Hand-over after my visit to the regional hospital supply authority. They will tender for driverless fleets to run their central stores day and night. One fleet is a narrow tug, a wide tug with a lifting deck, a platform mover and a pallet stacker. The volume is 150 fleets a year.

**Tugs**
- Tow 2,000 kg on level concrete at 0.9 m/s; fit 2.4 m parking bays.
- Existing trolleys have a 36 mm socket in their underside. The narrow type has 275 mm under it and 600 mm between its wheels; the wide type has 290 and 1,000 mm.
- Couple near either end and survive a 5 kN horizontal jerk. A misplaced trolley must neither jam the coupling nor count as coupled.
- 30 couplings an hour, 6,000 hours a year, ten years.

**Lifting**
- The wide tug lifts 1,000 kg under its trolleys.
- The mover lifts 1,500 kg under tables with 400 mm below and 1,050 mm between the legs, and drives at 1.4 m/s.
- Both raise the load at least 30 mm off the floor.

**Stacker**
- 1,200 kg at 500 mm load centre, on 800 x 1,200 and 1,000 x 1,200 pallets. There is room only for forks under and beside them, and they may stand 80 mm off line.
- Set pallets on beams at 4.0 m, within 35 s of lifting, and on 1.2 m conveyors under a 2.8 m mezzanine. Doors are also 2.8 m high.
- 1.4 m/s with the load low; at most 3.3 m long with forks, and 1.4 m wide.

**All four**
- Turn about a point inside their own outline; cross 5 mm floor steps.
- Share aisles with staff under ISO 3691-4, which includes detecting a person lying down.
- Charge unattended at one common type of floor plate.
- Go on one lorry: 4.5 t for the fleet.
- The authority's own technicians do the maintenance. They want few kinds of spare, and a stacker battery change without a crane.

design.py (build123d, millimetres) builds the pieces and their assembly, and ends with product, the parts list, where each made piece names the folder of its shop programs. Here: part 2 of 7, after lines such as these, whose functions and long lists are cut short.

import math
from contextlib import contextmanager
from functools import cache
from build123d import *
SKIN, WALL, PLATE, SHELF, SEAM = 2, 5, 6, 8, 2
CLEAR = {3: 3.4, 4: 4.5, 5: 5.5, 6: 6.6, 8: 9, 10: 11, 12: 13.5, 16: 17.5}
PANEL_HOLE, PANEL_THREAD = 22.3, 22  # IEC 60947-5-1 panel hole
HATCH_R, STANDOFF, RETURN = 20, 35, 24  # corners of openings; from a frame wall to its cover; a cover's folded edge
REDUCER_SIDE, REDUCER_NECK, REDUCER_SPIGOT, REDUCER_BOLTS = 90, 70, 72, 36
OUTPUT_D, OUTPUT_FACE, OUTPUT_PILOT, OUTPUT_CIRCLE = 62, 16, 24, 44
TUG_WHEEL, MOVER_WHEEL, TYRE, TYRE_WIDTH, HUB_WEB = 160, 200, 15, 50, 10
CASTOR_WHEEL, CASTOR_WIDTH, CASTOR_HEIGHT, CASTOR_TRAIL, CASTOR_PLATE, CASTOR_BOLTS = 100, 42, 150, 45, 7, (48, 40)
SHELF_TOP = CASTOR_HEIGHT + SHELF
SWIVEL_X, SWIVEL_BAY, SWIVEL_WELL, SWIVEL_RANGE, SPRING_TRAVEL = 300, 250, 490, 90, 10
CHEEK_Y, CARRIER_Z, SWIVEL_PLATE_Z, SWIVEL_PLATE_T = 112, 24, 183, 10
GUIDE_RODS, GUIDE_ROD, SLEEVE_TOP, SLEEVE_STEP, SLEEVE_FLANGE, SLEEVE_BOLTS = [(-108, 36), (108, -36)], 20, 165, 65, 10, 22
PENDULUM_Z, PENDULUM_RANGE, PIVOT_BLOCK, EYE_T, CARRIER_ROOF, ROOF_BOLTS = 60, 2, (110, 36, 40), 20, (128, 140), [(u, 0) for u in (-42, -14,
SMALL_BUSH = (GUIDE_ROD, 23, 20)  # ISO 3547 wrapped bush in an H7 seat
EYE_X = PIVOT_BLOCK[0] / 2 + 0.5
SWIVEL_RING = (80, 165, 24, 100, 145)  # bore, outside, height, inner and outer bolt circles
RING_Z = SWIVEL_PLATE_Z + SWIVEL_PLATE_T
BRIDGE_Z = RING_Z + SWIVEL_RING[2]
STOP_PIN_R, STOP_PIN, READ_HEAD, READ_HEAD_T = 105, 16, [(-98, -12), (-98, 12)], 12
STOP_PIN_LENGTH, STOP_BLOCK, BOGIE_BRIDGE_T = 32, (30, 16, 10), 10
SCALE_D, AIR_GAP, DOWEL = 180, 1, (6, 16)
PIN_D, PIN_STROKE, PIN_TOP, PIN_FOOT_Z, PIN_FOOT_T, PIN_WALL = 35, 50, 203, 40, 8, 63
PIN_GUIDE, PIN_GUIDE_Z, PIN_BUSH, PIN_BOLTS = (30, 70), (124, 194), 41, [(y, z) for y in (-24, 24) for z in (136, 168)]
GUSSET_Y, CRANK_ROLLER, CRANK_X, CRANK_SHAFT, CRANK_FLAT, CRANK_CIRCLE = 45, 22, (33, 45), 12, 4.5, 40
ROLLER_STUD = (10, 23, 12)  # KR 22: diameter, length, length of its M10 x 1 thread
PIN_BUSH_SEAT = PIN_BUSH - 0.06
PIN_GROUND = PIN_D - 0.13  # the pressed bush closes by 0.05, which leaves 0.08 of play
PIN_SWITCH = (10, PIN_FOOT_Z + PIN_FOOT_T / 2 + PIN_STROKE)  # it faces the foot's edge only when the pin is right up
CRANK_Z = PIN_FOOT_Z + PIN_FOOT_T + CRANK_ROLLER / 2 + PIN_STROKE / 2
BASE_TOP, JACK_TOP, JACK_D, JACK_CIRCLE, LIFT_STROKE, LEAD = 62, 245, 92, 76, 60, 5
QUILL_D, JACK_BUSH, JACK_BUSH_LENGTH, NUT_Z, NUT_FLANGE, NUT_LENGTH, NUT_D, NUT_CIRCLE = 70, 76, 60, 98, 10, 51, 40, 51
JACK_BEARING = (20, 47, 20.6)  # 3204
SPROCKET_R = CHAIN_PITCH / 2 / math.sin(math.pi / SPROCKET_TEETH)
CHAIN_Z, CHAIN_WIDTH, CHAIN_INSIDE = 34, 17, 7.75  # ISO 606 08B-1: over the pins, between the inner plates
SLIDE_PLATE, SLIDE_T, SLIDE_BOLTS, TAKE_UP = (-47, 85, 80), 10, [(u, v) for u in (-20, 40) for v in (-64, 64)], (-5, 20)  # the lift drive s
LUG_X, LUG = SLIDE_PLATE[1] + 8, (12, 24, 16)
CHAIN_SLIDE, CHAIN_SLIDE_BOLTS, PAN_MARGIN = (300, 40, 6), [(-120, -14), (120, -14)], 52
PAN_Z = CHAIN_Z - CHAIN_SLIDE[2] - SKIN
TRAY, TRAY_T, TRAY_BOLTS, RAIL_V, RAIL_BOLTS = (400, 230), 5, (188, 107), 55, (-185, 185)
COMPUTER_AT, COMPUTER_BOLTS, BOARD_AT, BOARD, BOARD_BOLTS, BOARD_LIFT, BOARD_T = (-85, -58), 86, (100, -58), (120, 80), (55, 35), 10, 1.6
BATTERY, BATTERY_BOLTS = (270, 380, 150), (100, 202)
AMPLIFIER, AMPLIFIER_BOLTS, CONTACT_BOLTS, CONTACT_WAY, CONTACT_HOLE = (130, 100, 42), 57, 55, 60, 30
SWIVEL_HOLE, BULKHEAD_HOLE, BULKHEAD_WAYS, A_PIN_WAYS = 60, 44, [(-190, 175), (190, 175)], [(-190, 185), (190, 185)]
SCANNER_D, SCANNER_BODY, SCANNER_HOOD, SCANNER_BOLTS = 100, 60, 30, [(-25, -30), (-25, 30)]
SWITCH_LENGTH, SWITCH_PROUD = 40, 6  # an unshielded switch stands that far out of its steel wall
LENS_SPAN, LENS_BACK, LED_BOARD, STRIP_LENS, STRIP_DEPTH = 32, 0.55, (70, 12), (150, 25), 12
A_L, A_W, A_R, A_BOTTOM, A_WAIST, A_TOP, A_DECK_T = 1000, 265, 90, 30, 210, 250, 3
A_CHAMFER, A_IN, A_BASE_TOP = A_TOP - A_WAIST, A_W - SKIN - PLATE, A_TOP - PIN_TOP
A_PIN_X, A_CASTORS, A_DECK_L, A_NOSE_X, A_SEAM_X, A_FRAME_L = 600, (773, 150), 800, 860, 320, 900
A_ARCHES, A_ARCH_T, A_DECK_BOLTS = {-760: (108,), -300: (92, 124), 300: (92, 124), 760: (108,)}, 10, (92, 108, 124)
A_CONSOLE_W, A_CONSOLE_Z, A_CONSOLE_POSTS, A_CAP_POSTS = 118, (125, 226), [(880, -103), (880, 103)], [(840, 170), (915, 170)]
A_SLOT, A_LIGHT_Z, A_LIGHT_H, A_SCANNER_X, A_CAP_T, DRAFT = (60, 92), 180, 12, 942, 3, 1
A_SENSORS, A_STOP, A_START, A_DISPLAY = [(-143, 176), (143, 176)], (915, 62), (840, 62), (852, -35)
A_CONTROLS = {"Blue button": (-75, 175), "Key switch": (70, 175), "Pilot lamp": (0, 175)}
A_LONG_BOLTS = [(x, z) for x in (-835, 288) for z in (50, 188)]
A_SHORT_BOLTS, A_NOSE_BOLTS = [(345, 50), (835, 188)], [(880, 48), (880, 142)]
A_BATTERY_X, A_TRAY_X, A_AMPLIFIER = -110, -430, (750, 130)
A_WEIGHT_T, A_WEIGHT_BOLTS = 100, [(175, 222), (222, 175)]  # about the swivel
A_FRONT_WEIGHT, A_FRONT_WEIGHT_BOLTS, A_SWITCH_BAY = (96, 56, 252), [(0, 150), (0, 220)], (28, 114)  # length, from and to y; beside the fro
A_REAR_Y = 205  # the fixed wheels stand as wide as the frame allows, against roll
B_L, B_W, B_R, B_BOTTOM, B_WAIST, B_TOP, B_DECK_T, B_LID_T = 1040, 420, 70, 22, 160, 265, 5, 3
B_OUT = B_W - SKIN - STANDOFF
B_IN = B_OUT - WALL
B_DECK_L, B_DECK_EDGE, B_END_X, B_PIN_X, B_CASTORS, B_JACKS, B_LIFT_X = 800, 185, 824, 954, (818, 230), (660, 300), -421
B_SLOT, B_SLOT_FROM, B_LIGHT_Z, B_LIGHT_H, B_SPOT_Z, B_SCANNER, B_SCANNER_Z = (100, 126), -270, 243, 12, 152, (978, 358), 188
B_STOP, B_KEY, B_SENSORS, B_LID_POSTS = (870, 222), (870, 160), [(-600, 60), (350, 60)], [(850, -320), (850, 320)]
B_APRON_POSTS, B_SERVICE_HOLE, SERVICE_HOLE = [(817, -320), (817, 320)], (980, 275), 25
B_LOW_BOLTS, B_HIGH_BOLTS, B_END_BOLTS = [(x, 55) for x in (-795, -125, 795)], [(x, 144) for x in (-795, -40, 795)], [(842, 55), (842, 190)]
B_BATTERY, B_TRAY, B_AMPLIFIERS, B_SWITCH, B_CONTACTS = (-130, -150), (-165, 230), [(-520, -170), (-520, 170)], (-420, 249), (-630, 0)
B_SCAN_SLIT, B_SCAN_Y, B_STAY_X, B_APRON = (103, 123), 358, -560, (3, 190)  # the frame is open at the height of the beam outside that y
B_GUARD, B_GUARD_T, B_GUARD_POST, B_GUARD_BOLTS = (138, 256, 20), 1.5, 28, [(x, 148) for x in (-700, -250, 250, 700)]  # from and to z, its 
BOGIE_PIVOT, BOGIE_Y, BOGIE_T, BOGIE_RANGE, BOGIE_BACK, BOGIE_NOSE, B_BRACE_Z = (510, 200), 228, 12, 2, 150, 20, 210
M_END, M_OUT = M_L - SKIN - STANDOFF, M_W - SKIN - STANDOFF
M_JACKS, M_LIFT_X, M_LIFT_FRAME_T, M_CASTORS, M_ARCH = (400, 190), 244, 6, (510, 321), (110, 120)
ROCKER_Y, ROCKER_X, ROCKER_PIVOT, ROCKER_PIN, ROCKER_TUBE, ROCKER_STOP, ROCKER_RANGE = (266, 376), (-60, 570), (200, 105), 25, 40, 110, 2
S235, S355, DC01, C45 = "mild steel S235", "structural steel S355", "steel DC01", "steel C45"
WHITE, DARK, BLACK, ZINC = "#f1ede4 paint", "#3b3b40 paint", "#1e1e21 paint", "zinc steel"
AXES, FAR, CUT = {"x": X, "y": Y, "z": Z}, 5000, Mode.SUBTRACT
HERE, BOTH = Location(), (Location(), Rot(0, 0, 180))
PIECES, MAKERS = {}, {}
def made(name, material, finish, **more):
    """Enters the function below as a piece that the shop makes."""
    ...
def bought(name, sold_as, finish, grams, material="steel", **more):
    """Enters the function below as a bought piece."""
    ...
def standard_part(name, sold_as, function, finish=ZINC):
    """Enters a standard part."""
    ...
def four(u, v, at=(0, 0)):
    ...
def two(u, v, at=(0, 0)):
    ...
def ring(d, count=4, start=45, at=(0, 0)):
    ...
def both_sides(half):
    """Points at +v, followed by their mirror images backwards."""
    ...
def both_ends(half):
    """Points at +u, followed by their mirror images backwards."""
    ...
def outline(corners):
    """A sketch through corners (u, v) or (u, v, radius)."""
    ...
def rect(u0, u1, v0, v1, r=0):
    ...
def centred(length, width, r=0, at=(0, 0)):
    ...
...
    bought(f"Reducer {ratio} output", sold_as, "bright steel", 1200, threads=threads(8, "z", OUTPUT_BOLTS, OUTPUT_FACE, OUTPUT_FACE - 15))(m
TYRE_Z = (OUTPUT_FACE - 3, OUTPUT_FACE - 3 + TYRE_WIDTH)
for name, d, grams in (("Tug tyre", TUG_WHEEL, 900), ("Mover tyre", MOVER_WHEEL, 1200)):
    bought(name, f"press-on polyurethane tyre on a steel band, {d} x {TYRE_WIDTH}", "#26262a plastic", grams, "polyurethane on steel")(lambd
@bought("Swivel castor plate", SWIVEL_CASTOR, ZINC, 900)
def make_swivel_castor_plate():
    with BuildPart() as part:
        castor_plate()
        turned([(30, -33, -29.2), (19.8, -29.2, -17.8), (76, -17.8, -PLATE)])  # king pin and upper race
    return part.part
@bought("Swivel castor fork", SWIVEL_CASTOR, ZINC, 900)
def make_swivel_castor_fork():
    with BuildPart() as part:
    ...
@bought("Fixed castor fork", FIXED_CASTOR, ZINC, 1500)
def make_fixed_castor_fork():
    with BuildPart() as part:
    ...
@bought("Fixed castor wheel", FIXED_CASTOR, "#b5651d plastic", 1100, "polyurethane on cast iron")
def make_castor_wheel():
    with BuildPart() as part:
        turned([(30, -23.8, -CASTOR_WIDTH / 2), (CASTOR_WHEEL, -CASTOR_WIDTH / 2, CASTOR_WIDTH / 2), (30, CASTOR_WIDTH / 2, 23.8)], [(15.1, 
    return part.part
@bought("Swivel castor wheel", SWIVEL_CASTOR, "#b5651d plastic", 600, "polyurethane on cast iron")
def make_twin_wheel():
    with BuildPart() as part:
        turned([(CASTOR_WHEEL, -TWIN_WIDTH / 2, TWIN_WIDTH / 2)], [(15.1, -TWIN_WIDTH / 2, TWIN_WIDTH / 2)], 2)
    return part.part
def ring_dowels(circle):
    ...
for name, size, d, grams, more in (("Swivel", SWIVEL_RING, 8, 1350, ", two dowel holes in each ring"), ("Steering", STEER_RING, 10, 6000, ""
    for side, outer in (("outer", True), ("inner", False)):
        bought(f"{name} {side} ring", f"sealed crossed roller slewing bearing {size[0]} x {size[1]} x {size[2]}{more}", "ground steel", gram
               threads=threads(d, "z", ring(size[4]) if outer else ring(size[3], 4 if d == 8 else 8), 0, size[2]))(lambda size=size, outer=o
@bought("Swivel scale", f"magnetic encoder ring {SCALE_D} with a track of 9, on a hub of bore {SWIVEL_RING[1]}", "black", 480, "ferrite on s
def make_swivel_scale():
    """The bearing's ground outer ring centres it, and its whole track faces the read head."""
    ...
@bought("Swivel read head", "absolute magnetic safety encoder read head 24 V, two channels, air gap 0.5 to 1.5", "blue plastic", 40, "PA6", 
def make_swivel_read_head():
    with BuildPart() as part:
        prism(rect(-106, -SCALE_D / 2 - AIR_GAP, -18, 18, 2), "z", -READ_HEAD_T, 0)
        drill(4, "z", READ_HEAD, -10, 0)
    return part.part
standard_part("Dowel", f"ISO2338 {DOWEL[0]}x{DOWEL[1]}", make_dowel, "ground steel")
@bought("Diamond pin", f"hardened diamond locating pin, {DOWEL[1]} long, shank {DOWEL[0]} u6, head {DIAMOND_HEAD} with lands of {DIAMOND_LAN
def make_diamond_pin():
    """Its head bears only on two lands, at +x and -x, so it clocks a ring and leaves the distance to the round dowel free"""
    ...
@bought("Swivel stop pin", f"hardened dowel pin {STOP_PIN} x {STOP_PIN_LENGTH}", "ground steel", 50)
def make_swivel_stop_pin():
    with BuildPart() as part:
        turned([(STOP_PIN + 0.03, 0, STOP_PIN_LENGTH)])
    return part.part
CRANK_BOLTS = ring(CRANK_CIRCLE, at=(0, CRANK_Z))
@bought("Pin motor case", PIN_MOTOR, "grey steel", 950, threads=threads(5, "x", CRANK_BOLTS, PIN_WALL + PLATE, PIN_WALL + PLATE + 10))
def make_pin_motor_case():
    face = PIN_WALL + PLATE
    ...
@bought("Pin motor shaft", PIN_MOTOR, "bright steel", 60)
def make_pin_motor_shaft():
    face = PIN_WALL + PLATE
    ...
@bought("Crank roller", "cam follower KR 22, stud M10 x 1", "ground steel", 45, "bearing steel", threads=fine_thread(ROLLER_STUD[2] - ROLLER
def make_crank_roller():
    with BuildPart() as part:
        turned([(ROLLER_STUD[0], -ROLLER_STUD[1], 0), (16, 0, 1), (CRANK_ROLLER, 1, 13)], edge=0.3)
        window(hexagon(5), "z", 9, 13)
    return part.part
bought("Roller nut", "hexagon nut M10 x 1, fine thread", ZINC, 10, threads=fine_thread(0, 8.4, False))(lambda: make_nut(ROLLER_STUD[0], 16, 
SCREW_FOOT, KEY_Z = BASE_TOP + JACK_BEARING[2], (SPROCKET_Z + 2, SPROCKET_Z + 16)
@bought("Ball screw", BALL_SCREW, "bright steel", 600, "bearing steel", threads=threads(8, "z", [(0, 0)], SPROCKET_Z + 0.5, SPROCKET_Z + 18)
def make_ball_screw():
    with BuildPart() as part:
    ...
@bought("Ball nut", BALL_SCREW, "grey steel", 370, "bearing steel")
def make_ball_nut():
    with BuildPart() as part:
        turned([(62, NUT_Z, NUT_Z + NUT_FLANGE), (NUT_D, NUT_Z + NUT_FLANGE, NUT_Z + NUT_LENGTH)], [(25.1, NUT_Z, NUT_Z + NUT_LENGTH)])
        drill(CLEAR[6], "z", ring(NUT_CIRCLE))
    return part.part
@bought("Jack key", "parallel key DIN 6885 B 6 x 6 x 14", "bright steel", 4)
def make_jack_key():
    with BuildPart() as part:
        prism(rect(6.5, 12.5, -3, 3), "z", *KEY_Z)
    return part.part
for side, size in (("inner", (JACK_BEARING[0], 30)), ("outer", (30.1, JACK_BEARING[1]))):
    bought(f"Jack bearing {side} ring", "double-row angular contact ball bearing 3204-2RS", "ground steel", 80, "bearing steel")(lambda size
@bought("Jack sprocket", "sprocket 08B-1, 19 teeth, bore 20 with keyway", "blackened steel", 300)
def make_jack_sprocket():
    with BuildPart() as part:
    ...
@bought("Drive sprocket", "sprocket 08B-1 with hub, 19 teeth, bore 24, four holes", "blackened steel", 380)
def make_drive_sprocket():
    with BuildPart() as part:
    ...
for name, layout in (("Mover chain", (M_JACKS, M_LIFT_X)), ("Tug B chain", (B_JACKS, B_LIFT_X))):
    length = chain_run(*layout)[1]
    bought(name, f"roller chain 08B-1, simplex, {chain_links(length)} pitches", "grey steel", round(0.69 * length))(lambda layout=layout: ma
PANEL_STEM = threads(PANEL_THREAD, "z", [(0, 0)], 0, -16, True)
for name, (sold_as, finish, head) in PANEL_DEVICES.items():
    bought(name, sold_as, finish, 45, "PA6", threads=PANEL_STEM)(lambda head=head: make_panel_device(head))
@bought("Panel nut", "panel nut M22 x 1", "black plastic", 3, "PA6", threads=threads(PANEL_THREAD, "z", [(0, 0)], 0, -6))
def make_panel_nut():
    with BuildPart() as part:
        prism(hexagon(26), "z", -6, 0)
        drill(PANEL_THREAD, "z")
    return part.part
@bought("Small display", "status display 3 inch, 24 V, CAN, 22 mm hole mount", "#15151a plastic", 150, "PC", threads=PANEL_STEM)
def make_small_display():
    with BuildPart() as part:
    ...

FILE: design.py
@bought("Spot lamp", "blue LED warning spot 24 V 6 W with saddle foot", "#1b1b20 plastic", 450, "aluminium", threads=PANEL_STEM)
def make_spot_lamp():
    with BuildPart() as part:
        turned([(84, -18, 6), (96, 6, 26)], edge=3)
        drill(66, "z", a=20, b=26)
        revolve(Plane.XZ * outline([(0, 14), (30, 14), (30, 20), (18, 28), (0, 31)]), Axis.Z)
        drill(2 * B_R, "y", [(0, -B_R)])
        boss(PANEL_THREAD, "z", -16, 2)
    return part.part


@bought("Scanner", "safety laser scanner 275 degrees, 24 V 4 W, two OSSD outputs, 32 fields chosen by safe inputs, Ethernet scan data", "#2b2823 plastic", 670, "aluminium", threads=threads(5, "z", SCANNER_BOLTS, 0, -12))
def make_scanner():
    """Hangs by its foot at z = 0 and looks along +x."""
    r = SCANNER_D / 2
    with BuildPart() as part:
        prism(outline(both_sides([(-r + 5, r, 6), (r, r, r - 2)])), "z", -SCANNER_BODY, 0)
        revolve(Plane.XZ * outline([(0, -SCANNER_BODY), (43, -SCANNER_BODY), (34, 3 - SCANNER_BODY - SCANNER_HOOD), (34, -SCANNER_BODY - SCANNER_HOOD), (0, -SCANNER_BODY - SCANNER_HOOD)]), Axis.Z)
        drill(5, "z", SCANNER_BOLTS, -12, 0)
    return part.part


@bought("Battery", "lithium iron phosphate battery 48 V 60 Ah with management, protection, thermistors and a main switch on a remote on/off input", "#27457a paint", 30000)
def make_battery():
    with BuildPart() as part:
        prism(centred(*BATTERY[:2], 8), "z", 0, BATTERY[2])
        prism(centred(BATTERY[0] - 30, 2 * BATTERY_BOLTS[1] + 20, 6), "z", 0, 4)
        boss(18, "z", BATTERY[2], BATTERY[2] + 8, [(-100, 120), (-100, 160)])  # terminals
        drill(CLEAR[6], "z", four(*BATTERY_BOLTS))
    return part.part


def flanged_box(length, width, height, bolts, hole, foot=4):
    prism(centred(length, width, 3), "z", 0, foot)
    prism(centred(2 * bolts - 14, width, 3), "z", 4, height)
    drill(CLEAR[hole], "z", two(bolts, 0))


@bought("Amplifier", "two-axis servo amplifier 48 V, 2 x 20 A, 50 A peak, ramped safe stop, safe torque off, safe encoder outputs, brake outputs", "#2d2d33 paint", 750, "aluminium")
def make_amplifier():
    with BuildPart() as part:
        flanged_box(*AMPLIFIER, AMPLIFIER_BOLTS, 5)
        window([centred(80, 5, at=(0, v)) for v in range(-36, 37, 12)], "z", AMPLIFIER[2] - 8, FAR)
    return part.part


@bought("Computer", "fanless navigation computer 24 V 35 W with CAN, four Ethernet ports, inertial sensor and two-antenna radio", "aluminium", 1300, "aluminium")
def make_computer():
    with BuildPart() as part:
        flanged_box(2 * COMPUTER_BOLTS + 14, 80, 55, COMPUTER_BOLTS, 4)
        window([centred(120, 4, at=(0, v)) for v in range(-30, 31, 10)], "z", 45, FAR)
        boss(9, "z", 55, 115, two(70, 25))
    return part.part


@bought("Charging contacts", "charging collector 60 V 60 A with blocking diode, two poles that the floor plate's magnets draw out by up to 20", "copper", 400, "PA6")
def make_charging_contacts():
    with BuildPart() as part:
        flanged_box(2 * CONTACT_BOLTS + 16, 90, 10, CONTACT_BOLTS, 5, WALL)
        prism([centred(80, 24, 4, (0, v)) for v in (-25, 25)], "z", 10, 15)
    return part.part


@bought("Limit switch", "inductive proximity switch M8, 24 V, range 6 mm", "brass", 20, "brass", threads=threads(8, "z", [(0, 0)], 0, -SWITCH_LENGTH, True))
def make_limit_switch():
    with BuildPart() as part:
        boss(8, "z", -SWITCH_LENGTH, 0)
        prism(hexagon(13), "z", 0, 6)
    return part.part


bought("Pin switch", "inductive proximity switch M8, shielded for flush mounting in steel, 24 V, range 3 mm", "brass", 20, "brass", threads=PIECES["Limit switch"]["threads"])(make_limit_switch)
standard_part("Switch nut", "ISO4032 M8", lambda: make_nut(8, 13, 6.8))


@bought("Top-hat rail", "mounting rail EN 60715, 35 x 7.5, 390 long", ZINC, 130)
def make_top_hat_rail():
    with BuildPart() as part:
        prism(outline(both_ends([(13.5, 0), (13.5, 6.5), (17.5, 6.5), (17.5, 7.5), (12.5, 7.5), (12.5, 1)])), "x", RAIL_BOLTS[0] - 10, RAIL_BOLTS[1] + 10)
        drill(CLEAR[4], "z", [(u, 0) for u in RAIL_BOLTS])
    return part.part


RAIL_MODULES = {  # sold as, finish, width, height, grams, terminals in each of its two rows, places on the rail
    "Safety controller": ("two-channel safety controller 24 V 5 W, 20 safe inputs, 6 safe outputs 2 A with delays and hold-up, field choice for 4 scanners, clips to 35 mm rail", "#e6c619 plastic", 68, 110, 450, 6, [-125]),
    "Motion monitor": ("safe speed, position and pressure monitor 24 V, 8 two-channel inputs, on the safety controller's side bus, supply and CAN passed on, clips to 35 mm rail",
                       "#e6c619 plastic", 34, 110, 220, 4, [-176]),
    "IO module": ("CANopen module 24 V, 16 inputs, 16 outputs 0.5 A, supply and bus passed on, clips to 35 mm rail", "#8a8d90 plastic", 23, 110, 160, 3, [-77.5]),
    "Converter": ("DC converter 48 V to 24 V 10 A with input fuse, clips to 35 mm rail", "aluminium", 40, 110, 700, 2, [-44]),
    "Contactor": ("DC contactor 48 V 150 A with precharge and mirror contact, 24 V coil, clips to 35 mm rail", "#55555a plastic", 48, 85, 450, 2, [3, 54]),
    "Fuse holder": ("fuse switch 125 A 80 V DC, clips to 35 mm rail", "#d9d9d4 plastic", 36, 75, 200, 2, [99]),
    "Minus block": ("distribution terminal block 160 A, one pole, clips to 35 mm rail", "#2f55a8 plastic", 36, 60, 150, 2, [138]),
    "Control fuse": ("fuse 10 A 80 V DC in a holder, clips to 35 mm rail", "#d9d9d4 plastic", 18, 75, 70, 1, [167]),
    "Ethernet switch": ("Ethernet switch 24 V, 12 ports, 5 of them with power, clips to 35 mm rail", "#3c4650 plastic", 96, 110, 600, 6, [40])}
SMALL_SWITCHGEAR = ("Contactor", "Fuse holder", "Minus block", "Control fuse")


def terminals(width, count):
    return [(width * ((k + 0.5) / count - 0.5), v) for v in (35, -35) for k in range(count)]


def make_rail_module(width, height, count):
    with BuildPart() as part:
        prism(outline(both_ends([(45, 3), (45, 0.65 * height), (24, 0.65 * height), (24, height)])), "x", -width / 2, width / 2)
        window(outline(both_ends([(17, 0), (17, 6.5), (17.5, 6.5), (17.5, 7.5)])), "x")  # foot with its catches
        drill(6, "z", terminals(width, count), 0.65 * height - 6, FAR)
    return part.part


for name, (sold_as, finish, width, height, grams, count, _) in RAIL_MODULES.items():
    bought(name, sold_as, finish, grams, "PA6")(lambda size=(width, height, count): make_rail_module(*size))


# ---------------------------------------------------------------- made: pieces that the vehicles share

def reducer_seat(axis, at):
    drill(REDUCER_SPIGOT + 0.4, axis, [at])
    drill(CLEAR[8], axis, four(REDUCER_BOLTS, REDUCER_BOLTS, at))


def wheel_hub(d):
    seat, web = d - 2 * TYRE + 0.08, OUTPUT_FACE + HUB_WEB  # the seat is knurled
    turned([(seat, *TYRE_Z)], [(seat - 12, TYRE_Z[0], OUTPUT_FACE), (OUTPUT_PILOT, OUTPUT_FACE, web), (seat - 16, web, TYRE_Z[1])], 0.8)
    drill(CLEAR[8], "z", OUTPUT_BOLTS)


@made("Tug hub", S355, "blackened steel")
def make_tug_hub():
    with BuildPart() as part:
        wheel_hub(TUG_WHEEL)
    return part.part


@made("Mover hub", S355, "blackened steel")
def make_mover_hub():
    with BuildPart() as part:
        wheel_hub(MOVER_WHEEL)
    return part.part


CARRIER_TOP = CARRIER_Z + SHELF
SLEEVE_SCREWS = [p for at in GUIDE_RODS for p in two(0, SLEEVE_BOLTS, at)]
EYE_W = PIVOT_BLOCK[1] / 2


@made("Carrier floor", S355, BLACK)
def make_carrier_floor():
    """Tug A's sprung saddle: it carries the two sleeves and the two eyes of the pendulum pin."""
    (x, y), waist = GUIDE_RODS[0], EYE_W + 2
    half = [(x - 34, y + 36, 20), (x - 34, y - 34, 20), (x + 24, -waist, 10), (EYE_X, -waist, 10), (-x - 30, -y - 36, 20)]
    with BuildPart() as part:
        prism(outline(half + [(-u, -v, r) for u, v, r in half]), "z", CARRIER_Z, CARRIER_TOP)
        drill(28, "z", GUIDE_RODS)
        countersink(6, SLEEVE_SCREWS, CARRIER_Z, -1)
    return part.part


@made("Pendulum eye", S355, BLACK)
def make_pendulum_eye():
    with BuildPart() as part:
        prism(rect(-EYE_W, EYE_W, CARRIER_TOP, CARRIER_ROOF[1]), "x", EYE_X, EYE_X + EYE_T)
        drill(GUIDE_ROD + 0.1, "x", [(0, PENDULUM_Z)])
    return part.part


@made("Pendulum hanger", S355, BLACK)
def make_pendulum_hanger():
    with BuildPart() as part:
        prism(outline(both_ends([(EYE_W, PIVOT_BLOCK[2], 12), (EYE_W, CARRIER_ROOF[1] + 6, 6), (36, CARRIER_ROOF[1] + 22, 6), (36, SWIVEL_PLATE_Z)])), "x", EYE_X, EYE_X + EYE_T)
        drill(GUIDE_ROD + 0.1, "x", [(0, PENDULUM_Z)])
        drill(26, "x", [(0, SWIVEL_PLATE_Z - 22)])  # cable way
    return part.part


@made("Carrier roof", S355, BLACK)
def make_carrier_roof():
    """The eyes stand in its two notches, whose sides end the pendulum's swing."""
    notch = round(EYE_W + (CARRIER_ROOF[1] - PENDULUM_Z) * math.tan(math.radians(PENDULUM_RANGE)), 1)
    with BuildPart() as part:
        prism(outline(both_ends(both_sides([(60, -CHEEK_Y - PLATE), (60, -60), (EYE_X + EYE_T, -36, 4)]))), "z", *CARRIER_ROOF)
        window([rect(side * (EYE_X - 1), side * FAR, -notch, notch) for side in (1, -1)], "z")
        drill(CLEAR[8], "z", ROOF_BOLTS)
    return part.part


@made("Carrier cheek", S355, BLACK)
def make_carrier_cheek():
    with BuildPart() as part:
        prism(outline(both_ends([(52, TUG_WHEEL / 2 - 50, 12), (60, CARRIER_ROOF[0])])), "y", CHEEK_Y, CHEEK_Y + PLATE)
        reducer_seat("y", (0, TUG_WHEEL / 2))
    return part.part


@made("Pivot block", S355, ZINC)
def make_pivot_block():
    with BuildPart() as part:
        prism(rect(-EYE_W, EYE_W, PIVOT_BLOCK[2], CARRIER_ROOF[0]), "x", -PIVOT_BLOCK[0] / 2, PIVOT_BLOCK[0] / 2)
        drill(SMALL_BUSH[1], "x", [(0, PENDULUM_Z)])
        tap(8, "z", ROOF_BOLTS, CARRIER_ROOF[0], -18)
    return part.part


@made("Pendulum pin", "alloy steel 42CrMo4", "bright steel")
def make_pendulum_pin():
    end = EYE_X + EYE_T
    with BuildPart() as part:
        turned([(GUIDE_ROD - 0.06, 0.2 - end, end), (26, end, end + 5)])
        tap(8, "z", [(0, 0)], 0.2 - end, 16)
    return part.part


@made("Guide sleeve", S355, ZINC)
def make_guide_sleeve():
    """A wrapped bush sits at each end of its bore."""
    with BuildPart() as part:
        turned([(56, CARRIER_TOP, CARRIER_TOP + SLEEVE_FLANGE), (36, CARRIER_TOP + SLEEVE_FLANGE, SLEEVE_TOP)], [(28, CARRIER_TOP, SLEEVE_STEP), (SMALL_BUSH[1], SLEEVE_STEP, SLEEVE_TOP)])
        drill(6, "z", two(0, SLEEVE_BOLTS))
    return part.part


ROD_END, ROD_SEAT = SLEEVE_STEP - SPRING_TRAVEL, 18


@made("Guide rod", "alloy steel 42CrMo4", "bright steel")
def make_guide_rod():
    with BuildPart() as part:
        turned([(GUIDE_ROD - 0.07, ROD_END, SLEEVE_TOP + SPRING_TRAVEL), (36, SLEEVE_TOP + SPRING_TRAVEL, SWIVEL_PLATE_Z), (ROD_SEAT - 0.05, SWIVEL_PLATE_Z, RING_Z - 1)])
        tap(8, "z", [(0, 0)], ROD_END, 16)
        tap(8, "z", [(0, 0)], RING_Z - 1, -16)
    return part.part


# 760 N each, which is grip for 1,100 N of pull. At 10 N/mm they are soft enough to leave tug A's front castors loaded under that pull and over the whole spring travel
DRIVE_SPRING = {"wire": 6, "outer": 50, "active_coils": 15, "free_length": 215, "fitted_length": SWIVEL_PLATE_Z - CARRIER_TOP - SLEEVE_FLANGE}
PIN_SPRING = {"wire": 3, "outer": 41, "active_coils": 7, "free_length": 130, "fitted_length": PIN_FOOT_Z}  # 86 N with the pin up, six times its weight, and 193 N with it down


def coil(spring):
    turned([(spring["outer"], 0, spring["fitted_length"])], [(spring["outer"] - 2 * spring["wire"], 0, spring["fitted_length"])], 0)


@made("Drive spring", "spring steel", "blue paint")
def make_drive_spring():
    with BuildPart() as part:
        coil(DRIVE_SPRING)
    return part.part


def swivel_plate():
    prism(outline([(140, -80, 28), (140, 30, 28), (70, 100, 28), (-140, 80, 28), (-140, -30, 28), (-70, -100, 28)]), "z", SWIVEL_PLATE_Z, RING_Z)
    drill(SWIVEL_HOLE, "z")
    drill(CLEAR[8], "z", ring(SWIVEL_RING[4]))
    drill(DOWEL[0], "z", ring_dowels(SWIVEL_RING[4]))
    drill(STOP_PIN, "z", [(STOP_PIN_R, 0)])


@made("Swivel plate", S355, ZINC)
def make_swivel_plate():
    with BuildPart() as part:
        swivel_plate()
        drill(ROD_SEAT, "z", GUIDE_RODS)
    return part.part


@made("Hanger plate", S355, BLACK)
def make_hanger_plate():
    with BuildPart() as part:
        swivel_plate()
    return part.part


def swivel_seat():
    """Holes in the bridge that a swivel drive hangs from."""
    drill(SWIVEL_HOLE, "z")
    drill(CLEAR[8], "z", ring(SWIVEL_RING[3]))
    drill(DOWEL[0], "z", ring_dowels(SWIVEL_RING[3]))
    drill(CLEAR[4], "z", READ_HEAD)


@made("Swivel bridge", S235, WHITE)
def make_swivel_bridge():
    with BuildPart() as part:
        prism(centred(2 * SWIVEL_BAY, 280), "z", BRIDGE_Z, BRIDGE_Z + SHELF)
        window([centred(80, 160, 20, p) for p in two(180, 0)], "z")
        swivel_seat()
    return part.part


@made("Swivel stop", S235, WHITE)
def make_swivel_stop():
    """Two of them are welded under a bridge; the swivel's pin meets them before the cables are taut."""
    length, width, t = STOP_BLOCK
    with BuildPart() as part:
        prism(rect(-width / 2, width / 2, -length / 2, length / 2, 2), "z", -t, 0)
    return part.part


made("Bogie swivel stop", S235, BLACK)(make_swivel_stop)


def pin_seat(z):
    """Holes in a bulkhead for the guide and the motor of a tow pin whose base plate has its top at z."""
    drill(CLEAR[8], "x", [(y, z + v) for y, v in PIN_BOLTS])
    drill(26.4, "x", [(0, z + CRANK_Z)])
    drill(CLEAR[5], "x", [(y, z + v) for y, v in CRANK_BOLTS])


@made("Tow pin", "alloy steel 42CrMo4", "blackened steel")
def make_tow_pin():
    with BuildPart() as part:
        turned([(PIN_GROUND, PIN_FOOT_Z + PIN_FOOT_T, PIN_TOP)], edge=1.5)
        tap(8, "z", [(0, 0)], PIN_FOOT_Z + PIN_FOOT_T, 16)
    return part.part


@made("Pin foot", C45, ZINC)
def make_pin_foot():
    """The gussets keep it square, so the whole roller lies on it through the stroke."""
    half = GUSSET_Y - PLATE / 2 - 0.8
    with BuildPart() as part:
        prism(rect(-24, CRANK_X[0] - 1.5, -half, half, 3), "z", PIN_FOOT_Z, PIN_FOOT_Z + PIN_FOOT_T)
        drill(CLEAR[8], "z")
    return part.part


@made("Spring peg", S235, WHITE)
def make_spring_peg():
    with BuildPart() as part:
        turned([(27.7, -PLATE, 0), (34, 0, 10)], [(18, -PLATE, 10)])
    return part.part


@made("Pin spring", "spring steel", "bright steel")
def make_pin_spring():
    with BuildPart() as part:
        coil(PIN_SPRING)
    return part.part

@made("Pin guide", S355, ZINC)
def make_pin_guide():
    with BuildPart() as part:
        prism(rect(-PIN_GUIDE[0], PIN_WALL, -PIN_GUIDE[1] / 2, PIN_GUIDE[1] / 2), "z", *PIN_GUIDE_Z)
        drill(PIN_BUSH_SEAT, "z")
        tap(8, "x", PIN_BOLTS, PIN_WALL, -16)
    return part.part


@made("Pin gusset", S355, WHITE)
def make_pin_gusset():
    """Two of them lead the trolley's pull from the guide into base plate and shelf."""
    with BuildPart() as part:
        prism(outline([(PIN_WALL, 0), (PIN_WALL, PIN_GUIDE_Z[1] - 4), (5, PIN_GUIDE_Z[1] - 4, 10), (-11, 0)]), "y", -PLATE / 2, PLATE / 2)
        drill(8, "y", [PIN_SWITCH])
    return part.part


@made("Pin crank", S355, ZINC)
def make_pin_crank():
    with BuildPart() as part:
        prism(outline(both_ends([(16, CRANK_Z - PIN_STROKE / 2 - 10.5, 10), (20, CRANK_Z + 17, 12)])), "x", *CRANK_X)
        drill(CRANK_SHAFT + 0.02, "x", [(0, CRANK_Z)])
        drill(ROLLER_STUD[0] + 0.02, "x", [(0, CRANK_Z - PIN_STROKE / 2)])
        drill(5, "z", [(sum(CRANK_X) / 2, 0)], CRANK_Z, FAR)  # set screw, on the shaft's flat
    return part.part


@made("Jack housing", "aluminium 6061-T6", "aluminium")
def make_jack_housing():
    seat = JACK_TOP - JACK_BUSH_LENGTH - 10
    with BuildPart() as part:
        turned([(JACK_D, BASE_TOP, JACK_TOP)],
               [(JACK_BEARING[1] - 0.02, BASE_TOP, SCREW_FOOT), (40, SCREW_FOOT, NUT_Z - 9), (QUILL_D + 2, NUT_Z - 9, seat), (JACK_BUSH - 0.08, seat, JACK_TOP)])
        tap(6, "z", ring(JACK_CIRCLE), BASE_TOP, 14)
    return part.part


@made("Jack quill", C45, "bright steel")
def make_jack_quill():
    foot, roof = NUT_Z + NUT_FLANGE, JACK_TOP - 24
    with BuildPart() as part:
        turned([(QUILL_D - 0.2, foot, JACK_TOP)], [(NUT_D + 0.5, foot, roof), (0, roof, JACK_TOP)], 1)
        drill(12, "z")
        tap(6, "z", ring(NUT_CIRCLE), foot, 12)
    return part.part


def lift_drive_place(drive_x):
    """On the base plate, with x pointing away from the middle of the vehicle."""
    return Pos(drive_x, 0, BASE_TOP) * BOTH[drive_x < 0]


def chain_slides(jacks, drive_x, xs):
    """Places of the slides under the chain's straight runs: at xs along each side, and across the end that has no drive. Their y points outward."""
    sides = [turn * Pos(x, jacks[1] + SPROCKET_R) for turn in BOTH for x in xs]
    return [*sides, BOTH[drive_x > 0] * Pos(jacks[0] + SPROCKET_R, 0) * Rot(0, 0, -90)]


def holes_of(places, points):
    return [tuple((place * Pos(*p)).position)[:2] for place in places for p in points]


def pan_bolts(*lift):
    return holes_of(chain_slides(*lift), CHAIN_SLIDE_BOLTS)


B_LIFT, M_LIFT = (B_JACKS, B_LIFT_X, (-400, 0, 400)), (M_JACKS, M_LIFT_X, (-180, 180))


def lift_seats(jacks, drive_x, xs):
    """Holes in a base plate for four jacks, the sliding drive and the chain pan."""
    inward = -math.copysign(sum(TAKE_UP) / 2, drive_x)
    drill(38, "z", four(*jacks))
    countersink(6, [p for at in four(*jacks) for p in ring(JACK_CIRCLE, at=at)], BASE_TOP - PLATE, -1)
    window(centred(OUTPUT_D + 4 + TAKE_UP[1] - TAKE_UP[0], OUTPUT_D + 4, OUTPUT_D / 2 + 2, (drive_x + inward, 0)), "z")
    drill(8, "z", holes_of([lift_drive_place(drive_x)], SLIDE_BOLTS))
    drill(5, "z", pan_bolts(jacks, drive_x, xs))


@made("Slide plate", S355, ZINC)
def make_slide_plate():
    back, front, half = SLIDE_PLATE
    with BuildPart() as part:
        prism(rect(back, front, -half, half, 4), "z", 0, SLIDE_T)
        drill(REDUCER_SPIGOT + 0.4, "z")
        countersink(8, FACE_BOLTS, 0, -1)
        window([centred(CLEAR[8] + TAKE_UP[1] - TAKE_UP[0], CLEAR[8], CLEAR[8] / 2, (u + sum(TAKE_UP) / 2, v)) for u, v in SLIDE_BOLTS], "z")
    return part.part


@made("Tension lug", S235, WHITE)
def make_tension_lug():
    """Its set screw pushes the slide plate."""
    with BuildPart() as part:
        prism(outline(both_ends([(LUG[1] / 2, 0), (LUG[1] / 2, LUG[2], 5)])), "x", LUG_X, LUG_X + LUG[0])
        drill(8, "x", [(0, LUG[2] / 2)])
    return part.part


@made("Chain slide", "acetal (POM)", "#e8e8e0 plastic")
def make_chain_slide():
    length, width, t = CHAIN_SLIDE
    with BuildPart() as part:
        prism(rect(-length / 2, length / 2, 10 - width, 10, 8), "z", CHAIN_Z - t, CHAIN_Z)
        drill(CLEAR[5], "z", CHAIN_SLIDE_BOLTS)
    return part.part


def chain_pan(jacks, drive_x, xs, openings):
    """Shuts the chain off from the floor; its edges are turned up toward the base plate."""
    (length, width), top = (v + PAN_MARGIN for v in jacks), BASE_TOP - PLATE - 2
    for axis, half, run in (("x", width, length), ("y", length, width)):
        prism(bent([(-half, top), (-half, PAN_Z), (half, PAN_Z), (half, top)], SKIN, SKIN), axis, 20 - run, run - 20)
    window(openings, "z")
    drill(CLEAR[5], "z", pan_bolts(jacks, drive_x, xs))


def contact_seat(x, y=0):
    drill(5, "z", two(CONTACT_BOLTS, 0, (x, y)))
    drill(CONTACT_HOLE, "z", [(x, y + CONTACT_WAY)])  # cable way


@made("Tray", S235, ZINC)
def make_tray():
    with BuildPart() as part:
        prism(centred(*TRAY, 6), "z", 0, TRAY_T)
        drill(CLEAR[5], "z", four(*TRAY_BOLTS))
        drill(4, "z", [(u, RAIL_V) for u in RAIL_BOLTS] + two(COMPUTER_BOLTS, 0, COMPUTER_AT))
        drill(3, "z", four(*BOARD_BOLTS, BOARD_AT))
        drill(CONTACT_HOLE, "z", [(CONTACT_WAY, 0)])  # cable way
    return part.part


@made("Distribution board", "FR4", "green")
def make_distribution_board():
    with BuildPart() as part:
        prism(centred(*BOARD), "z", 0, BOARD_T)
        drill(3.2, "z", four(*BOARD_BOLTS))
    return part.part


@made("LED board", "FR4", "white")
def make_led_board():
    with BuildPart() as part:
        prism(centred(*LED_BOARD), "z", 0, BOARD_T)
    return part.part


def led_recess(back):
    window(rect(back - 1, back + 4, 3 - LED_BOARD[0] / 2, LED_BOARD[0] / 2 - 3), "z")


def lens_back(r):
    return round(LENS_BACK * r) + 8


def corner_lens(r, height, span=LENS_SPAN):
    """About the centre of a cover's corner, looking along +x: a face that fills the slot, and ears that are glued behind the cover."""
    half, ear = (r - SKIN) * math.sin(math.radians(span)) - 0.3, (r - SKIN) * math.sin(math.radians(span + 8))
    boss(2 * r + 1, "z", -height / 2, height / 2)
    prism(rect(0, FAR, -half, half), "z", -FAR, FAR, Mode.INTERSECT)
    boss(2 * (r - SKIN) - 0.2, "z", -height / 2, height / 2)
    prism(rect(lens_back(r), FAR, -ear, ear), "z", -FAR, FAR, Mode.INTERSECT)
    led_recess(lens_back(r))


def light_slots(length, width, r, z, height, span=LENS_SPAN):
    for side in (1, -1):
        corner_slot((length - r, side * (width - r)), r, side * 45, span, z, height + 0.4)


def end_cover(length, width, r, legs, bottom, top):
    prism(bent([(legs, -width), (length, -width), (length, width), (legs, width)], SKIN, r - SKIN), "z", bottom, top)


def strip_lens(length, steps):
    """A bar along y, with the cover's inside at x = 0; steps are its corners (x, beyond its length)."""
    return outline(both_sides([(x, length / 2 + beyond) for x, beyond in steps]))


def lens_slot(length, height):
    return length + 0.6, height + 0.4


@made("Strip lens", "acrylic", "#f4f8ff plastic")
def make_strip_lens():
    length, height = STRIP_LENS
    with BuildPart() as part:
        prism(strip_lens(length, [(-STRIP_DEPTH, 10), (-0.1, 10), (-0.1, 0), (SKIN + 1, 0)]), "z", -height / 2, height / 2)
        led_recess(-STRIP_DEPTH)
    return part.part


STRIP_SLOT = lens_slot(*STRIP_LENS)


# ---------------------------------------------------------------- made: tug A

A_BULKHEAD_X, A_WALL_TOP = A_PIN_X + PIN_WALL, A_WAIST - 5
A_UNDER, A_WEIGHTS = A_TOP - A_DECK_T, [Pos(SWIVEL_X, 0, A_BASE_TOP) * Rot(0, 0, 90 * k) for k in range(4)]
A_FRONT_WEIGHTS = [Pos(A_PIN_X + PIN_SWITCH[0], 0, A_BASE_TOP) * turn for turn in BOTH]
A_WEIGHT_SCREWS = holes_of(A_WEIGHTS, A_WEIGHT_BOLTS) + holes_of(A_FRONT_WEIGHTS, A_FRONT_WEIGHT_BOLTS)
A_SIDE_BOLTS = A_LONG_BOLTS + A_SHORT_BOLTS + A_NOSE_BOLTS + [(-x, z) for x, z in A_NOSE_BOLTS]


def tug_a_section(bottom, top):
    """Across the frame, between the side walls and under the deck's chamfers."""
    return outline(both_ends([(A_IN, bottom), (A_IN, A_WALL_TOP), (A_IN - (top - A_WALL_TOP), top)]))


def swivel_bulkhead_windows(z):
    window(centred(120, 80, 15, (0, z)), "x")
    drill(BULKHEAD_HOLE, "x", BULKHEAD_WAYS)  # cable ways


@made("Tug A base", S235, WHITE)
def make_tug_a_base():
    with BuildPart() as part:
        prism(centred(2 * A_BULKHEAD_X, 2 * A_IN), "z", A_BASE_TOP - PLATE, A_BASE_TOP)
        drill(SWIVEL_WELL, "z", [(SWIVEL_X, 0)])
        window(centred(190, 300, 30, (A_BATTERY_X, 0)), "z")
        drill(28, "z", two(A_PIN_X, 0))
        drill(6, "z", four(*BATTERY_BOLTS, (A_BATTERY_X, 0)))
        drill(5, "z", four(*TRAY_BOLTS[::-1], (A_TRAY_X, 0)))
        contact_seat(A_TRAY_X)
        drill(CLEAR[10], "z", A_WEIGHT_SCREWS)
    return part.part


@made("Tug A weight", S235, BLACK)
def make_tug_a_weight():
    """Fills a corner of the swivel's bay, so that the springs can put 185 kg on the driven wheels"""
    side = SWIVEL_BAY - 5
    with BuildPart() as part:
        prism(outline([(side, 70), (side, side, 10), (70, side), (70, 70)]), "z", 0, A_WEIGHT_T)
        drill(SWIVEL_WELL - 10, "z")
        tap(10, "z", A_WEIGHT_BOLTS, 0, 20)
    return part.part


@made("Tug A front weight", S235, BLACK)
def make_tug_a_front_weight():
    """Two of them hold the front castors down against the springs and the pull"""
    length, inner, outer = A_FRONT_WEIGHT
    with BuildPart() as part:
        prism(rect(-length / 2, length / 2, inner, outer, 10), "z", 0, A_WEIGHT_T)
        window(rect(-A_SWITCH_BAY[0] / 2, A_SWITCH_BAY[0] / 2, 0, A_SWITCH_BAY[1], 10), "z")  # the pin's switch
        tap(10, "z", A_FRONT_WEIGHT_BOLTS, 0, 20)
    return part.part


@made("Tug A wall", S235, WHITE)
def make_tug_a_wall():
    with BuildPart() as part:
        prism(rect(-A_FRAME_L, A_FRAME_L, A_BOTTOM + 5, A_WALL_TOP, 5), "y", -A_IN - PLATE, -A_IN)
        window([centred(170, 80, 25, (x, 115)) for x in (-440, -170, 170, 440)], "y")
        drill(6, "y", A_SIDE_BOLTS)
    return part.part


@made("Tug A swivel bulkhead", S235, WHITE)
def make_tug_a_swivel_bulkhead():
    with BuildPart() as part:
        prism(tug_a_section(A_BASE_TOP, BRIDGE_Z + SHELF), "x", SWIVEL_BAY, SWIVEL_BAY + PLATE)
        swivel_bulkhead_windows(A_BASE_TOP + CRANK_Z)
    return part.part


@made("Tug A pin bulkhead", S235, WHITE)
def make_tug_a_pin_bulkhead():
    with BuildPart() as part:
        prism(tug_a_section(A_BASE_TOP - PLATE, A_UNDER - 4), "x", A_BULKHEAD_X, A_BULKHEAD_X + PLATE)
        pin_seat(A_BASE_TOP)
        drill(BULKHEAD_HOLE, "x", A_PIN_WAYS)  # cable ways
    return part.part


@made("Tug A shelf", S235, WHITE)
def make_tug_a_shelf():
    start = A_BULKHEAD_X + PLATE
    with BuildPart() as part:
        prism(outline(both_sides([(start + 145, 36, 10), (start, 36), (start, A_IN), (A_FRAME_L, A_IN), (A_L - 15, 110, 10)])), "z", CASTOR_HEIGHT, SHELF_TOP)
        drill(8, "z", [p for at in both_sides([A_CASTORS, (A_CASTORS[0], A_REAR_Y)]) for p in four(*CASTOR_BOLTS, at)])  # one shelf serves both ends
        drill(6, "z", A_CONSOLE_POSTS)
        drill(5, "z", both_sides(A_CAP_POSTS) + two(AMPLIFIER_BOLTS, 0, A_AMPLIFIER))
        drill(CLEAR[5], "z", [(A_SCANNER_X + x, y) for x, y in SCANNER_BOLTS])
        drill(30, "z", [(A_SCANNER_X - 75, 0)])  # cable way
    return part.part


@made("Tug A arch", S235, WHITE)
def make_tug_a_arch():
    with BuildPart() as part:
        prism(outline(both_ends([(A_IN - 48, A_UNDER - 19, 20), (A_IN - 14, A_WALL_TOP - 30), (A_IN, A_WALL_TOP - 30), (A_IN, A_WALL_TOP), (A_IN - (A_UNDER - A_WALL_TOP), A_UNDER)])), "x", -A_ARCH_T / 2, A_ARCH_T / 2)
        tap(5, "z", both_sides([(0, y) for y in A_DECK_BOLTS]), A_UNDER, -10)
    return part.part


def tug_a_side(x0, x1, bolts):
    prism(rect(x0 + SEAM / 2, x1 - SEAM / 2, A_BOTTOM, A_WAIST - 3, 2), "y", -A_W, SKIN - A_W)
    drill(CLEAR[6], "y", bolts)


@made("Tug A long cover", DC01, WHITE)
def make_tug_a_long_cover():
    with BuildPart() as part:
        tug_a_side(-A_NOSE_X, A_SEAM_X, A_LONG_BOLTS)
    return part.part


@made("Tug A short cover", DC01, WHITE)
def make_tug_a_short_cover():
    with BuildPart() as part:
        tug_a_side(A_SEAM_X, A_NOSE_X, A_SHORT_BOLTS)
    return part.part


@made("Tug A nose", DC01, WHITE)
def make_tug_a_nose():
    with BuildPart() as part:
        end_cover(A_L, A_W, A_R, A_NOSE_X, A_SLOT[0], A_WAIST - 1)
        window(rect(A_L - A_R - 5, FAR, -FAR, FAR), "z", 0, A_SLOT[1])
        window(rect(-A_CONSOLE_W - 2, A_CONSOLE_W + 2, A_CONSOLE_Z[0] - 2, FAR, 6), "x")
        window(centred(20, 36, 4, (0, A_SLOT[1])), "x")  # the scanner's status lamp
        light_slots(A_L, A_W, A_R, A_LIGHT_Z, A_LIGHT_H)
        drill(PANEL_HOLE, "x", A_SENSORS)
        drill(CLEAR[6], "y", A_NOSE_BOLTS)
    return part.part


@made("Tug A bumper", DC01, WHITE)
def make_tug_a_bumper():
    with BuildPart() as part:
        end_cover(A_L, A_W, A_R, A_NOSE_X, A_BOTTOM, A_SLOT[0])
        drill(CLEAR[6], "y", A_NOSE_BOLTS)
    return part.part


@made("Tug A sill", DC01, WHITE)
def make_tug_a_sill():
    """The floor of the scanner's slot."""
    front, half, r, back = A_L - SKIN, A_W - SKIN, A_R - SKIN, A_FRAME_L + 2
    with BuildPart() as part:
        prism(outline(both_sides([(back - 24, 2 - A_IN), (back, 2 - A_IN), (back, -half), (front, -half, r)])), "z", A_SLOT[0] - 2 * SKIN, A_SLOT[0] - SKIN)
    return part.part


@made("Tug A lens", "acrylic", "#f4f8ff plastic")
def make_tug_a_lens():
    with BuildPart() as part:
        corner_lens(A_R, A_LIGHT_H)
    return part.part


@made("Tug A console", DC01, "#4a4a55 paint")
def make_tug_a_console():
    (low, top), front = A_CONSOLE_Z, A_L - 1
    with BuildPart() as part:
        prism(bent([(front, low), (front, top - 28), (front - 28, top), (A_DECK_L + 3, top), (A_DECK_L + 3, A_TOP - 3)], SKIN, SKIN), "y", -A_CONSOLE_W, A_CONSOLE_W)
        drill(PANEL_HOLE, "x", A_CONTROLS.values(), front - 5, FAR)
        drill(PANEL_HOLE, "z", [A_STOP, A_START, A_DISPLAY])
        drill(CLEAR[6], "z", A_CONSOLE_POSTS)
    return part.part


def tug_a_cap_body(side, wall=0):
    """The deck's chamfered corner as a solid, with the wells of its two screws; with a wall, the room under it."""
    slope, height = math.tan(math.radians(DRAFT)), A_CHAMFER - wall

    def plan(z):
        x, y, inset = A_DECK_L + 1 + wall + z * slope, A_CONSOLE_W + 2 + wall + z * slope, z + wall * math.sqrt(2)
        return Pos(0, 0, A_WAIST + z) * outline([(x, side * y), (A_L - inset, side * y), (A_L - inset, side * (A_W - inset), A_R - inset), (x, side * (A_W - inset))])

    with BuildPart() as part:
        loft([plan(0), plan(height)], ruled=True)
        if wall:
            fillet(part.faces().sort_by(Axis.Z)[-1].edges(), wall / 2)
        add([Solid.make_cone(5 + wall, 5 + wall + A_CHAMFER * slope, A_CHAMFER, Plane((x, side * y, A_WAIST + A_CAP_T - wall))) for x, y in A_CAP_POSTS], mode=CUT)
    return part.part


def tug_a_cap(side):
    with BuildPart() as part:
        add(tug_a_cap_body(side))
        add(tug_a_cap_body(side, A_CAP_T), mode=CUT)
        drill(CLEAR[5], "z", [(x, side * y) for x, y in A_CAP_POSTS])
    return part.part


@made("Tug A left cap", "ABS", "#3b3b40 plastic")
def make_tug_a_left_cap():
    return tug_a_cap(1)


@made("Tug A right cap", "ABS", "#3b3b40 plastic")
def make_tug_a_right_cap():
    return tug_a_cap(-1)


A_DECK_SCREWS = [(x, side * y) for x, ys in A_ARCHES.items() for y in ys for side in (1, -1)]


@made("Tug A deck", S235, DARK)
def make_tug_a_deck():
    with BuildPart() as part:
        prism(bent(both_ends([(A_W, A_WAIST), (A_W - A_CHAMFER, A_TOP)]), A_DECK_T, A_DECK_T + 1), "x", -A_DECK_L, A_DECK_L)
        drill(PIN_D + 2, "z", two(A_PIN_X, 0))
        drill(CLEAR[5], "z", A_DECK_SCREWS)
    return part.part


# ---------------------------------------------------------------- made: tug B

B_BULKHEAD_X, B_LID_Z, B_UNDER = B_PIN_X - PIN_WALL, B_TOP - B_LID_T, B_TOP - B_DECK_T
B_BASE_L, B_SHELF_X, B_SKIRT_X = B_JACKS[0] + JACK_D / 2 + 2, 715, B_DECK_L - B_APRON[0]
BOGIE_MID, BOGIE_TUBE_Y = BOGIE_Y + BOGIE_T / 2, M_OUT - B_OUT  # the mover's rocker tube and pin serve here too, that much further in
BOGIE_SWING = round((B_BULKHEAD_X - BOGIE_PIVOT[0]) * math.radians(BOGIE_RANGE), 1)
B_WALL_BOLTS = B_LOW_BOLTS + B_HIGH_BOLTS + B_END_BOLTS + [(-x, z) for x, z in B_END_BOLTS]


def scanner_holes(at):
    """For a scanner that looks out of a corner."""
    drill(CLEAR[5], "z", [tuple((Pos(*at) * Rot(0, 0, 45) * Pos(*p)).position)[:2] for p in SCANNER_BOLTS])


@made("Tug B base", S355, WHITE)
def make_tug_b_base():
    with BuildPart() as part:
        prism(outline(both_ends(both_sides([(B_BASE_L, -B_IN), (B_BASE_L, -90, 10), (B_L - 42, -90, 10), (B_L - 42, -270, 10), (B_L - 2 * SKIN, -270, 10)]))), "z", BASE_TOP - PLATE, BASE_TOP)  # its ends back the end covers
        drill(SWIVEL_WELL, "z", [(SWIVEL_X, 0)])
        window([centred(190, 300, 30, B_BATTERY), centred(300, 150, 30, B_TRAY), *(centred(130, 110, 25, p) for p in two(800, 0))], "z")
        drill(28, "z", two(B_PIN_X, 0))
        lift_seats(*B_LIFT)
        drill(6, "z", four(*BATTERY_BOLTS, B_BATTERY))
        drill(5, "z", four(*TRAY_BOLTS, B_TRAY))
        drill(5, "z", [p for at in B_AMPLIFIERS for p in two(AMPLIFIER_BOLTS, 0, at)])
        contact_seat(*B_CONTACTS)
    return part.part


@made("Tug B wall", S235, WHITE)
def make_tug_b_wall():
    with BuildPart() as part:
        prism(outline(both_ends([(B_BULKHEAD_X, 40, 5), (B_BULKHEAD_X, B_UNDER - 10, 5), (B_SKIRT_X - 20, B_UNDER - 10), (B_SKIRT_X - 30, B_UNDER - 2)])), "y", -B_OUT, -B_IN)
        window([centred(w, 50, 10, (x, 113)) for x, w in ((-230, 120), (200, 200))] + [centred(w, 50, 20, (x, 195)) for x, w in ((-690, 120), (-200, 260), (300, 260), (690, 120))], "y")
        window(rect(-FAR, -230, *B_SCAN_SLIT), "y")  # the scanner at that end looks along the side
        drill(5, "y", B_WALL_BOLTS + B_GUARD_BOLTS)
        drill(8, "y", [B_SWITCH])
        drill(ROCKER_PIN + 0.2, "y", both_ends([BOGIE_PIVOT]))
        drill(28, "y", B_SENSORS + both_ends([B_STOP]))  # cable ways
        window(centred(32, 48, 8, (4 - B_KEY[0], B_KEY[1] + 12)), "y")  # behind the key switch
    return part.part


def scan_notches():
    window([rect(side * B_SCAN_Y, side * FAR, *B_SCAN_SLIT) for side in (1, -1)], "x")


@made("Tug B swivel bulkhead", S235, WHITE)
def make_tug_b_swivel_bulkhead():
    with BuildPart() as part:
        prism(rect(-B_IN, B_IN, BASE_TOP, BRIDGE_Z + SHELF), "x", SWIVEL_BAY, SWIVEL_BAY + PLATE)
        swivel_bulkhead_windows(BASE_TOP + CRANK_Z)
        window([rect(side * (BOGIE_Y - 4), side * (BOGIE_Y + BOGIE_T + 4), CASTOR_HEIGHT, FAR) for side in (1, -1)], "x")  # the bogie's arms
        window([centred(60, 50, 15, (y, 175)) for y in (-310, 310)], "x")
        scan_notches()
    return part.part


@made("Tug B stay", S235, WHITE)
def make_tug_b_stay():
    """Hangs the base plate on the wall beside a rear jack, past the scanner's slit"""
    with BuildPart() as part:
        prism(outline([(B_JACKS[1] - 50, BASE_TOP), (B_IN, BASE_TOP), (B_IN, 235), (B_IN - 40, 235, 10), (B_JACKS[1] - 50, 110, 10)]), "x", -PLATE / 2, PLATE / 2)
        scan_notches()
    return part.part


@made("Tug B pin bulkhead", S235, WHITE)
def make_tug_b_pin_bulkhead():
    with BuildPart() as part:
        prism(outline(both_ends([(100, BASE_TOP), (140, 132), (B_IN, 132), (B_IN, B_LID_Z)])), "x", B_BULKHEAD_X - PLATE, B_BULKHEAD_X)
        pin_seat(BASE_TOP)
        window([centred(w, h, 12, (side * y, z)) for y, z, w, h in ((135, 184, 110, 40), (200, 238, 200, 28)) for side in (1, -1)], "x")  # cable ways
        window([centred(BOGIE_T + 8, BOGIE_NOSE + 2 * BOGIE_SWING, 0, (y, SHELF_TOP + BOGIE_NOSE / 2)) for y in (-BOGIE_MID, BOGIE_MID)], "x")  # they end the bogie's swing
    return part.part


def castor_shelf(front, half):
    """Goes round the pin motor."""
    prism(outline(both_sides([(B_SHELF_X + 22, 40, 10), (front, 40), (front, half), (B_SHELF_X, half)])), "z", CASTOR_HEIGHT, SHELF_TOP)
    drill(8, "z", [p for side in (1, -1) for p in four(*CASTOR_BOLTS, (B_CASTORS[0], side * B_CASTORS[1]))])


@made("Tug B shelf", S235, WHITE)
def make_tug_b_shelf():
    with BuildPart() as part:
        castor_shelf(B_BULKHEAD_X - PLATE, B_IN)
        drill(6, "z", B_LID_POSTS)
        drill(4, "z", B_APRON_POSTS)
        drill(30, "z", [(780, y) for y in (-345, 345)])  # cable ways
    return part.part


@made("Tug B brace", S235, WHITE)
def make_tug_b_brace():
    """Backs the front pin's bulkhead above the bogie"""
    with BuildPart() as part:
        prism(outline(both_sides([(B_DECK_L + 12, B_IN), (B_STOP[0] - 35, B_IN), (B_STOP[0] - 35, B_IN - 40), (B_BULKHEAD_X - PLATE, B_IN - 40)])), "z", B_BRACE_Z, B_BRACE_Z + SHELF)
        drill(6, "z", B_LID_POSTS)
        drill(4, "z", B_APRON_POSTS)
    return part.part


@made("Bogie lug", S355, WHITE)
def make_bogie_lug():
    (x, z), wall = BOGIE_PIVOT, SWIVEL_X + SWIVEL_BAY
    with BuildPart() as part:
        prism(outline([(x - 35, BASE_TOP), (wall, BASE_TOP), (wall, z + 25), (x - 28, z + 25, 20)]), "y", -PLATE / 2, PLATE / 2)
        drill(ROCKER_PIN + 0.2, "y", [BOGIE_PIVOT])
    return part.part


@made("Bogie arm", S355, BLACK)
def make_bogie_arm():
    """Carries the swivel drive behind its pivot and a castor ahead of it, so that 37% of whatever the tug weighs is on the driven wheels"""
    (x, z), top, nose = BOGIE_PIVOT, JACK_TOP - 2, SHELF_TOP + BOGIE_NOSE
    with BuildPart() as part:
        prism(outline([(BOGIE_BACK, z + 5, 5), (x - 120, z - 10), (x - 30, SHELF_TOP + 10, 40), (B_SHELF_X - 80, SHELF_TOP), (B_BULKHEAD_X, SHELF_TOP), (B_BULKHEAD_X, nose), (B_SKIRT_X - 20, nose, 20),
                       (x + 110, top, 60), (BOGIE_BACK + 150, top), (BOGIE_BACK, top - 8, 5)]), "y", -BOGIE_T / 2, BOGIE_T / 2)
        drill(ROCKER_TUBE + 0.4, "y", [BOGIE_PIVOT])
    return part.part


@made("Bogie bridge", S355, BLACK)
def make_bogie_bridge():  # about the swivel
    with BuildPart() as part:
        prism(rect(BOGIE_BACK - SWIVEL_X, BOGIE_PIVOT[0] - SWIVEL_X - 45, -BOGIE_Y, BOGIE_Y), "z", BRIDGE_Z, BRIDGE_Z + BOGIE_BRIDGE_T)
        swivel_seat()
    return part.part


@made("Bogie shelf", S355, BLACK)
def make_bogie_shelf():
    with BuildPart() as part:
        castor_shelf(B_CASTORS[0] + 61, B_CASTORS[1] + 55)
    return part.part


@made("Tug B chain pan", DC01, BLACK)
def make_tug_b_chain_pan():
    with BuildPart() as part:
        chain_pan(*B_LIFT, [disc(SWIVEL_WELL, (SWIVEL_X, 0)), centred(330, 520, 40, (-150, 0)), centred(134, 150, 10, (B_CONTACTS[0], B_CONTACTS[1] + 15))])
    return part.part


@made("Tug B scanner shelf", S235, WHITE)
def make_tug_b_scanner_shelf():
    with BuildPart() as part:
        prism(outline([(B_BULKHEAD_X, 280), (1005, 300, 10), (1005, B_IN, 10), (B_BULKHEAD_X, B_IN)]), "z", B_SCANNER_Z, B_SCANNER_Z + WALL)
        scanner_holes(B_SCANNER)
    return part.part


@made("Tug B low cover", DC01, WHITE)
def make_tug_b_low_cover():
    with BuildPart() as part:
        prism(bent([(RETURN - B_W, B_SLOT[0]), (-B_W, B_SLOT[0]), (-B_W, B_BOTTOM), (RETURN - B_W, B_BOTTOM)], SKIN, SKIN), "x", SEAM / 2 - B_END_X, B_END_X - SEAM / 2)
        drill(CLEAR[5], "y", B_LOW_BOLTS)
        drill(PANEL_HOLE, "y", B_SENSORS)
    return part.part


@made("Tug B high cover", DC01, WHITE)
def make_tug_b_high_cover():
    end, ear = B_END_X - SEAM / 2, B_DECK_L + 3
    with BuildPart() as part:
        prism(bent([(-B_W, B_LID_Z), (-B_W, B_SLOT[1]), (RETURN - B_W, B_SLOT[1])], SKIN, SKIN), "x", -end, end)
        window(rect(-ear, ear, B_WAIST, FAR, 3), "y")
        drill(CLEAR[5], "y", B_HIGH_BOLTS)
    return part.part


@made("Tug B guard", DC01, BLACK)
def make_tug_b_guard():
    """The black band under the deck. It stands 2.5 behind the deck's flange, which still laps it by 11 at full lift; lowered, the flange stays 25 above the cover (ISO 13854)."""
    (low, top, edge), inside, end = B_GUARD, -B_OUT - B_GUARD_POST, B_SKIRT_X - 2
    with BuildPart() as part:
        prism(bent([(inside, low), (inside, top - B_GUARD_T), (inside + edge - B_GUARD_T, top - B_GUARD_T)], B_GUARD_T, B_GUARD_T), "x", -end, end)
        window([centred(16, 30, 4, (x, low)) for x, _ in B_HIGH_BOLTS], "y")  # the cover's standoffs
        drill(CLEAR[5], "y", B_GUARD_BOLTS)
    return part.part
